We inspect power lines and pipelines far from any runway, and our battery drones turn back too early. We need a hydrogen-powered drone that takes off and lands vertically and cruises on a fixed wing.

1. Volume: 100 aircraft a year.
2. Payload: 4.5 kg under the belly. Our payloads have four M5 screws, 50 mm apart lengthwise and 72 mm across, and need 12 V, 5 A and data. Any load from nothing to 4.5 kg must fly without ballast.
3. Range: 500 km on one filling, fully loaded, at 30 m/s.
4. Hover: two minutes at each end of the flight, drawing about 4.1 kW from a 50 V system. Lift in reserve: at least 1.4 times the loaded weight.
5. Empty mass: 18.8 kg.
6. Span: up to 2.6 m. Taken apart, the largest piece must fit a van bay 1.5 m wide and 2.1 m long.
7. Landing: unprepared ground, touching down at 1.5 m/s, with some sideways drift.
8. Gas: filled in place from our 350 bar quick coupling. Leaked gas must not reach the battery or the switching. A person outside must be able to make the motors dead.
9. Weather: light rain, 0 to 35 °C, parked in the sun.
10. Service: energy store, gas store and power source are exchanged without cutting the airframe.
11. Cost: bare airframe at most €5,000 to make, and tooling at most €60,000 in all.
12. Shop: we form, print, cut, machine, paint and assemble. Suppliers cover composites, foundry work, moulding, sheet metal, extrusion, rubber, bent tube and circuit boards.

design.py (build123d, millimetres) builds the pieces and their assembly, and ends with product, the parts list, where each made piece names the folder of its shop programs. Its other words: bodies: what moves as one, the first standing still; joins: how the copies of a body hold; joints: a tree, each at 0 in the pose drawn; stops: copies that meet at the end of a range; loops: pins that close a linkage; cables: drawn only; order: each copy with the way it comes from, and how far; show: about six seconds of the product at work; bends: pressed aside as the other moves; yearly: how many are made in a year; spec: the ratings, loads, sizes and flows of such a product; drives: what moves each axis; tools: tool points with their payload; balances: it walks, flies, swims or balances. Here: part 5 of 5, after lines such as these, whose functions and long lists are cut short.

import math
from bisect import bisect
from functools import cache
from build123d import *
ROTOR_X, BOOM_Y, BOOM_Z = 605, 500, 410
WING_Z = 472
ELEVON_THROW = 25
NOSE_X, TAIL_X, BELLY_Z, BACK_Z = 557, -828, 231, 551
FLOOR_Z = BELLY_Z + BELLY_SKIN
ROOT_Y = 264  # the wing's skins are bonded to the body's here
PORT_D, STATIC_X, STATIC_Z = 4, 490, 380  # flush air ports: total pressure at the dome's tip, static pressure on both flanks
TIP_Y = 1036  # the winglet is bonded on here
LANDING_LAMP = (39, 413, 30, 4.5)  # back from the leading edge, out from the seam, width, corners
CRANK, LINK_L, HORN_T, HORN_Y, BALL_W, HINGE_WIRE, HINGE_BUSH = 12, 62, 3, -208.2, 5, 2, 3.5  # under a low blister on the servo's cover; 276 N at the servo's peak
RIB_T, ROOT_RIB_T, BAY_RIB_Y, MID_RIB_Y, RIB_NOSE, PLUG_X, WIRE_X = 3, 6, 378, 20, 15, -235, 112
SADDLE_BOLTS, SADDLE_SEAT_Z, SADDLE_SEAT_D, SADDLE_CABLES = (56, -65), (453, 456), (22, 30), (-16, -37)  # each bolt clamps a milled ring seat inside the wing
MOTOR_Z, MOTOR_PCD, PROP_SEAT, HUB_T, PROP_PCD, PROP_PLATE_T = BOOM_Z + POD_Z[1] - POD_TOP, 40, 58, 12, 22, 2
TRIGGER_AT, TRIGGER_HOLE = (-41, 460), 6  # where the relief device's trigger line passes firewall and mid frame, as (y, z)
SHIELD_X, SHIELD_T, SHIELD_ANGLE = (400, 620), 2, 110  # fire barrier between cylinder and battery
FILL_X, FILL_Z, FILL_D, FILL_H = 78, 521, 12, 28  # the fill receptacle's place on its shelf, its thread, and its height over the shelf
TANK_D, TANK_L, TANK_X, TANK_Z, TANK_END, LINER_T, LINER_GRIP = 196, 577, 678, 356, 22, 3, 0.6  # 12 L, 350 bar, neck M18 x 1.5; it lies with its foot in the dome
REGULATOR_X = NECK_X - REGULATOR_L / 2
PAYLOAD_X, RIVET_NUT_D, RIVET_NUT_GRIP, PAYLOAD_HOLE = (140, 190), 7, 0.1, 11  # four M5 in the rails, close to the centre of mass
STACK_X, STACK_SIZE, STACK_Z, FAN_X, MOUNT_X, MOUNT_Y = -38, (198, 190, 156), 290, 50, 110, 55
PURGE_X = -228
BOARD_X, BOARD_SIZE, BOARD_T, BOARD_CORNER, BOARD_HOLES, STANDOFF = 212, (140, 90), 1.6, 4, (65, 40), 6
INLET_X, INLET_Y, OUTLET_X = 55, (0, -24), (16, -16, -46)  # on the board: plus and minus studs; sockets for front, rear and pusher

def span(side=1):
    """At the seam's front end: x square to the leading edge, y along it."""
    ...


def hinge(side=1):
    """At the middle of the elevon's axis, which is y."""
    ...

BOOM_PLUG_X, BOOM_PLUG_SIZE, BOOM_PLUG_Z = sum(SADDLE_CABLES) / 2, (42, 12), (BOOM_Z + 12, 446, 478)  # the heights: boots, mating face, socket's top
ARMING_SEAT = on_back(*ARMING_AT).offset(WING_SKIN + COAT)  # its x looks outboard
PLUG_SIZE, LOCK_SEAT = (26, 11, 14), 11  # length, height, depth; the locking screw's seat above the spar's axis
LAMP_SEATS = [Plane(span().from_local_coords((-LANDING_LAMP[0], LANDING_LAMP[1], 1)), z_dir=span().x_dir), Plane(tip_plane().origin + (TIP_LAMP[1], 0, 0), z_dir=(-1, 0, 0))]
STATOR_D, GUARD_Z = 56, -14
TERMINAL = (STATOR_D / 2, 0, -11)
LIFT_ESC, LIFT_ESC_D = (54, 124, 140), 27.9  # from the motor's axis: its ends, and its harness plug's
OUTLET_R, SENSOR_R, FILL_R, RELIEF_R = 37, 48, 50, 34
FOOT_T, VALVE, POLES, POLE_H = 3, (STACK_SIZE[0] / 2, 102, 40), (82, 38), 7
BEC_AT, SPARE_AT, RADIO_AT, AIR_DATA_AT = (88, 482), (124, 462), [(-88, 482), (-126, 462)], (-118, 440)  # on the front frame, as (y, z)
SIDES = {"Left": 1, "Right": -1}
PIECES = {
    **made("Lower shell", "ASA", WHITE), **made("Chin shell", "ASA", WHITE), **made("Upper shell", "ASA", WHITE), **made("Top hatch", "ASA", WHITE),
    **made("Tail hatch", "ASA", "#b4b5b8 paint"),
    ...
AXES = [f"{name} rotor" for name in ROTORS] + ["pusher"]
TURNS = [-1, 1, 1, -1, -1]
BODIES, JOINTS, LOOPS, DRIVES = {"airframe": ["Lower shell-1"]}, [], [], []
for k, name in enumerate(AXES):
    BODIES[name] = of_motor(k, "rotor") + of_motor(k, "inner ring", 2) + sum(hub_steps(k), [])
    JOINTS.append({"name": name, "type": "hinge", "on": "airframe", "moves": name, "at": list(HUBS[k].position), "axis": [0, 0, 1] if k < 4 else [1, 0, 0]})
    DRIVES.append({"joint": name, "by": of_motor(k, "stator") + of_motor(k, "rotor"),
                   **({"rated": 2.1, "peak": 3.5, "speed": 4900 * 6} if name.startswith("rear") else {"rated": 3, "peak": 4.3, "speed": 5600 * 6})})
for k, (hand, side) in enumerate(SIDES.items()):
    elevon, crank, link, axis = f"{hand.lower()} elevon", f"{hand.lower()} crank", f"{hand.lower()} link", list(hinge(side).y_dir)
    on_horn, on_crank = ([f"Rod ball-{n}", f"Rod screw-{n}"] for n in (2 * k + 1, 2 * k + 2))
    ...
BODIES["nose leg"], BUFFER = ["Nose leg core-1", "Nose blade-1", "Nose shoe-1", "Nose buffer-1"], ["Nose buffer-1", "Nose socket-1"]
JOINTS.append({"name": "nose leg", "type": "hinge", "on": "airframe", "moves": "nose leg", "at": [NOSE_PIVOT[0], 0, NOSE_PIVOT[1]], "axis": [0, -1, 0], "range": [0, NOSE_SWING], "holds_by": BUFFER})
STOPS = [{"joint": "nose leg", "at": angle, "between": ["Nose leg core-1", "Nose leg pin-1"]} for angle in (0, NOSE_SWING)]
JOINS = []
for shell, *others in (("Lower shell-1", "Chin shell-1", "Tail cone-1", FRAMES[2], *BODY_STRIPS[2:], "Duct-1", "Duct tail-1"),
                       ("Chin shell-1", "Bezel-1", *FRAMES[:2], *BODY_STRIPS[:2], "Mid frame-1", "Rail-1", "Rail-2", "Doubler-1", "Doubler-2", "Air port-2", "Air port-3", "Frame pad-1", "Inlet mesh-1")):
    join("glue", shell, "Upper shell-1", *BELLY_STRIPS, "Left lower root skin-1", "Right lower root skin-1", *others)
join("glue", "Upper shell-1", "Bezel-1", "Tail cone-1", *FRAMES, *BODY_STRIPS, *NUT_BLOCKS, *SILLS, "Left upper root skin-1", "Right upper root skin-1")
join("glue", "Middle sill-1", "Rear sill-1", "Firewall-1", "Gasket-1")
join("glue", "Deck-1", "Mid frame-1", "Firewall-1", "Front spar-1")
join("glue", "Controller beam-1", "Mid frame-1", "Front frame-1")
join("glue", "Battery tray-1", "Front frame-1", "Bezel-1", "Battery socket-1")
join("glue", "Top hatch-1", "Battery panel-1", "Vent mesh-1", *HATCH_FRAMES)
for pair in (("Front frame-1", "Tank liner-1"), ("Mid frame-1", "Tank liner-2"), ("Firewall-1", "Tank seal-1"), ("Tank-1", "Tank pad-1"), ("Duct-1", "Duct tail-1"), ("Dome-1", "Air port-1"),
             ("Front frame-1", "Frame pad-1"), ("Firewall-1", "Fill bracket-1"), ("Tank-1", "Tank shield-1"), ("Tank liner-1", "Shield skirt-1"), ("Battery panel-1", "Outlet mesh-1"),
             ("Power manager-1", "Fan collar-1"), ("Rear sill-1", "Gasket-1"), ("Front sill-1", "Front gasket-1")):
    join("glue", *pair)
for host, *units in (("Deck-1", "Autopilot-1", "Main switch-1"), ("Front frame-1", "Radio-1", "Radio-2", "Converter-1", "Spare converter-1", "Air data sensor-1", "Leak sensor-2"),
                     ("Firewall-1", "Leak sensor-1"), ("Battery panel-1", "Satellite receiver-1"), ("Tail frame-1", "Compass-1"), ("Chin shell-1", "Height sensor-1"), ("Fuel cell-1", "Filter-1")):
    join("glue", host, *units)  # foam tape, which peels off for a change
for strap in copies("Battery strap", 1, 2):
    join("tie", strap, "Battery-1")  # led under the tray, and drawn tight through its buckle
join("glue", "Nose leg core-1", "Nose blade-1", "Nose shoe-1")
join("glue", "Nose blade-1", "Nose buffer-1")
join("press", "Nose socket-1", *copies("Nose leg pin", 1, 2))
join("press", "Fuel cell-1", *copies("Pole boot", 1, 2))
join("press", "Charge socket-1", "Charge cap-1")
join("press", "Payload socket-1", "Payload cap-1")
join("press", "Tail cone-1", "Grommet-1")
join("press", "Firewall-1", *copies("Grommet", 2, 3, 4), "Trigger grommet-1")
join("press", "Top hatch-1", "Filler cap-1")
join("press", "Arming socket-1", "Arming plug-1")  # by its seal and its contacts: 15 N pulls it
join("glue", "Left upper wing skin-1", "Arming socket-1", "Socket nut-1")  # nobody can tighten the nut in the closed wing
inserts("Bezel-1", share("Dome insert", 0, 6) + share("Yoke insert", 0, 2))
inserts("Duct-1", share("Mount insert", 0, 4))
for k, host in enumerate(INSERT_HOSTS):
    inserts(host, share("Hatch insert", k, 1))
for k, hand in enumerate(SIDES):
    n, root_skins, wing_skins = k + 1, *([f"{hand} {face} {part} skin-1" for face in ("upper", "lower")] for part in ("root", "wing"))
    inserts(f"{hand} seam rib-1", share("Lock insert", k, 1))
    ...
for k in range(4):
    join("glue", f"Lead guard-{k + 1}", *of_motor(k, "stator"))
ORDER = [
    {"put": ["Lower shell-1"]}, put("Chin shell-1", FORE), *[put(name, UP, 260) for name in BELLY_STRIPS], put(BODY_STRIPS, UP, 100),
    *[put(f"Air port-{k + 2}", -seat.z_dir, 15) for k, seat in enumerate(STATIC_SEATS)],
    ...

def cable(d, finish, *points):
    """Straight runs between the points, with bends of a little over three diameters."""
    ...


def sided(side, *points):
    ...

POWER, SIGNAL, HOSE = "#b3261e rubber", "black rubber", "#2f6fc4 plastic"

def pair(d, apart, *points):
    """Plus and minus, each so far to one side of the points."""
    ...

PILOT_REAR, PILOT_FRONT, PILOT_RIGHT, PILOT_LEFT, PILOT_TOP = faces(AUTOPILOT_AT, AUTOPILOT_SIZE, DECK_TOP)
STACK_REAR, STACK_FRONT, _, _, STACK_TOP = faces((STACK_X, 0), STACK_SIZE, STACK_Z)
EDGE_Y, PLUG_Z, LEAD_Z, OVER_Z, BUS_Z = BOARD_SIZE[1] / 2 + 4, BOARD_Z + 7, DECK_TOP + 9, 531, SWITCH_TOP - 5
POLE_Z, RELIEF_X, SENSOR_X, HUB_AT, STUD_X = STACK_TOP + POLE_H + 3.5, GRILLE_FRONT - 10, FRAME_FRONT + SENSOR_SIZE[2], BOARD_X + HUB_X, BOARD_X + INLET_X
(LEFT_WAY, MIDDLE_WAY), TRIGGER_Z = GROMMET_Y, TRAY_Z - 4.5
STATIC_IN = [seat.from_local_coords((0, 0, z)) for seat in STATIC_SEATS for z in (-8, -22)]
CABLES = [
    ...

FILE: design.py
    cable(3, HOSE, *STATIC_IN[:2], (STATIC_X - 4, 104, 460), (STATIC_X - 4, 68, 508), (STATIC_X - 4, -68, 508), (STATIC_X - 4, AIR_DATA_AT[0], 446), (SENSOR_X, AIR_DATA_AT[0], 446)),
    cable(3, HOSE, *STATIC_IN[2:], (STATIC_X - 8, AIR_DATA_AT[0] - 4, 434), (SENSOR_X, AIR_DATA_AT[0] - 4, 434)),
    # the 350 bar fill hose; the relief device's trigger line; gas to the stack; the relief device's line and the stack's purge, both out through the grille
    cable(5, "steel", (FILL_X, 0, FILL_Z - 24), (FILL_X, 0, 480), (REGULATOR_X + 9, 10, 451), (REGULATOR_X, 0, 422), (REGULATOR_X, 0, TANK_Z + FILL_R)),
    cable(3, "steel", (REGULATOR_X, -7, TANK_Z - RELIEF_R + 5), (REGULATOR_X, -24, TANK_Z - RELIEF_R + 5), (104, -52, 350), (104, *TRIGGER_AT), (230, *TRIGGER_AT), (270, TRIGGER_AT[0], TRIGGER_Z),
          (SHIELD_X[1] - 15, TRIGGER_AT[0], TRIGGER_Z)),
    cable(6, HOSE, (REGULATOR_X, OUTLET_R, TANK_Z), (REGULATOR_X, 60, TANK_Z), (REGULATOR_X, VALVE[1], STACK_Z + VALVE[2]), (STACK_FRONT, VALVE[1], STACK_Z + VALVE[2])),
    cable(6, "steel", (REGULATOR_X, 0, TANK_Z - RELIEF_R), (REGULATOR_X, 0, 254), (RELIEF_X, 0, 254), (RELIEF_X, 0, BELLY_Z + 1)),
    cable(5, HOSE, (STACK_REAR - 18, 0, STACK_Z + 26), (PURGE_X, 0, STACK_Z + 26), (PURGE_X, 0, FLOOR_Z + 4)),
]
for side in SIDES.values():
    for end, plug_x, rib_x, bay_x, down_x in zip((1, -1), OUTLET_X, (197, 185), (44, 26), SADDLE_CABLES):
        CABLES += [cable(11, POWER, *sided(side, (BOARD_X + plug_x, EDGE_Y, PLUG_Z), (BOARD_X + plug_x, 120, PLUG_Z), (rib_x, 215, 492), (rib_x, ROOT_Y - 20, 483), (rib_x, ROOT_Y + 26 + 6 * end, 483),
                                           (110, 326 + 6 * end, 487), (bay_x, 346 + 8 * end, 480), (bay_x, 398, 474), (down_x, 450, 470), (down_x, BOOM_Y - BOOM_PLUG_SIZE[1] / 2, 470))),
                   *pair(5, (0, 2.6, 0), *sided(side, (down_x, BOOM_Y, BOOM_PLUG_Z[0]), (down_x, BOOM_Y, BOOM_Z - 5), (end * (ROTOR_X - LIFT_ESC[2]), BOOM_Y, BOOM_Z - 5))),
                   cable(2.5, SIGNAL, *sided(side, (down_x + 4 * end, BOOM_Y, BOOM_PLUG_Z[0]), (down_x + 4 * end, BOOM_Y, BOOM_Z + 2), (end * (ROTOR_X - LIFT_ESC[2]), BOOM_Y, BOOM_Z + 2))),
                   *[cable(d, SIGNAL, *sided(side, *[(end * (ROTOR_X - r), BOOM_Y + y, MOTOR_Z + GUARD_Z + d / 2 + 0.1) for r in (LIFT_ESC[0], TERMINAL[0])])) for y, d in ((-4.5, 4.3), (0, 4.3), (4.5, 4.3), (8, 2))]]
    at_plug, at_hinge = (lambda y, z=0: tuple(span().from_local_coords((PLUG_X, y, z)))), (lambda *p: tuple(hinge().from_local_coords(p)))
    start = [(338, -86, PILOT_TOP), (338, -86, 528), (260, -112, 520)] if side < 0 else [(PILOT_REAR, -62, 502), (296, -62, 502), (296, 96, 502), (240, 126, 518)]
    CABLES += [cable(4, SIGNAL, *start, *sided(side, (174, 150, 505), (174, ROOT_Y - 20, 484), (174, ROOT_Y + 16, 484), (100, 306, 485), (6, 322, 478), (6, 395, 474), (-80, 466, 471), at_plug(-30), at_plug(-PLUG_SIZE[2]))),
               cable(3, SIGNAL, *sided(side, at_plug(PLUG_SIZE[2], 2), at_plug(26, 2), at_hinge(WIRE_X, -235, 3), at_hinge(WIRE_X, -168, 3), at_hinge(LINK_L + 30, -168, 3)))]
    ways = [[at_plug(PLUG_SIZE[2], z), at_plug(26, z), at_hinge(WIRE_X + x, -235, -2), at_hinge(WIRE_X + x, -150, -2), at_hinge(76 + x, -10, 1 + x), at_hinge(76 + x, 50, 1 + x)] for x, z in ((1.5, -1), (-1.5, -3.5))]
    CABLES += [*pair(1, (0.2, side * 0.7, 0), *sided(side, *ways[0], *[tuple(span().from_local_coords((x, LANDING_LAMP[1], z))) for x, z in ((-210, 2), (-175, 8.5), (-145, 9.5), (-98, 13.2), (-76, 13.2), (-52, 1), (-LANDING_LAMP[0], 1))])),
               *pair(1, (0.5, side * 0.5, 0), *sided(side, *ways[1], (-358, TIP_Y - 25, WING_Z + 1), (-358, TIP_Y + 10, WING_Z + 1.5), (-366, 1071, 479), (-385, 1091, 489), (-415, 1113, 511.5), tuple(LAMP_SEATS[1].origin)))]
# the arming loop in the left wing, from the seam plug to the tip
CABLES.append(cable(2, SIGNAL, *[span().from_local_coords((PLUG_X + 8, y, -1)) for y in (PLUG_SIZE[2], 26)], *[hinge().from_local_coords(p) for p in ((116.5, -235, 0), (116.5, -150, 0), (82, -10, 1), (82, 50, 1))],
                    *[ARMING_SEAT.from_local_coords((0, 0, z)) for z in (-26, -16)]))

# Balance: the neutral point of wing, winglets and body together is at x = 95. The centre of mass is at x = 119 empty, 123 with gas and 130 with the full payload:
# 5 to 7% of the mean chord ahead of it, with no ballast. At 25 m/s the elevons trim it between 2 degrees down and 8 up.
product = {
    "name": "Hydrogen VTOL fixed-wing drone", "yearly": 100, "pieces": PIECES, "bodies": BODIES, "joins": JOINS, "joints": JOINTS, "loops": LOOPS, "drives": DRIVES,
    "stops": STOPS, "bends": [BUFFER, [BUFFER[0], "Socket screw-1"]], "tools": [{"on": "Rail-1", "at": [sum(PAYLOAD_X) / 2, 0, BELLY_Z], "payload_kg": 4.5}], "balances": True,
    "cables": CABLES, "order": ORDER,
    "show": [{"move": {name: turn * 720 for name, turn in zip(AXES[:4], TURNS)}, "seconds": 1.5}, {"move": {name: turn * 1800 for name, turn in zip(AXES, TURNS)}, "seconds": 2.5},
             {"move": {"left elevon": ELEVON_THROW, "right elevon": ELEVON_THROW}, "seconds": 0.6}, {"move": {"left elevon": -ELEVON_THROW}, "seconds": 0.8},
             {"move": {"left elevon": 0, "right elevon": 0}, "seconds": 0.6}],
    "spec": {"grams": 18800, "volts": 50, "watts": 4100},
}
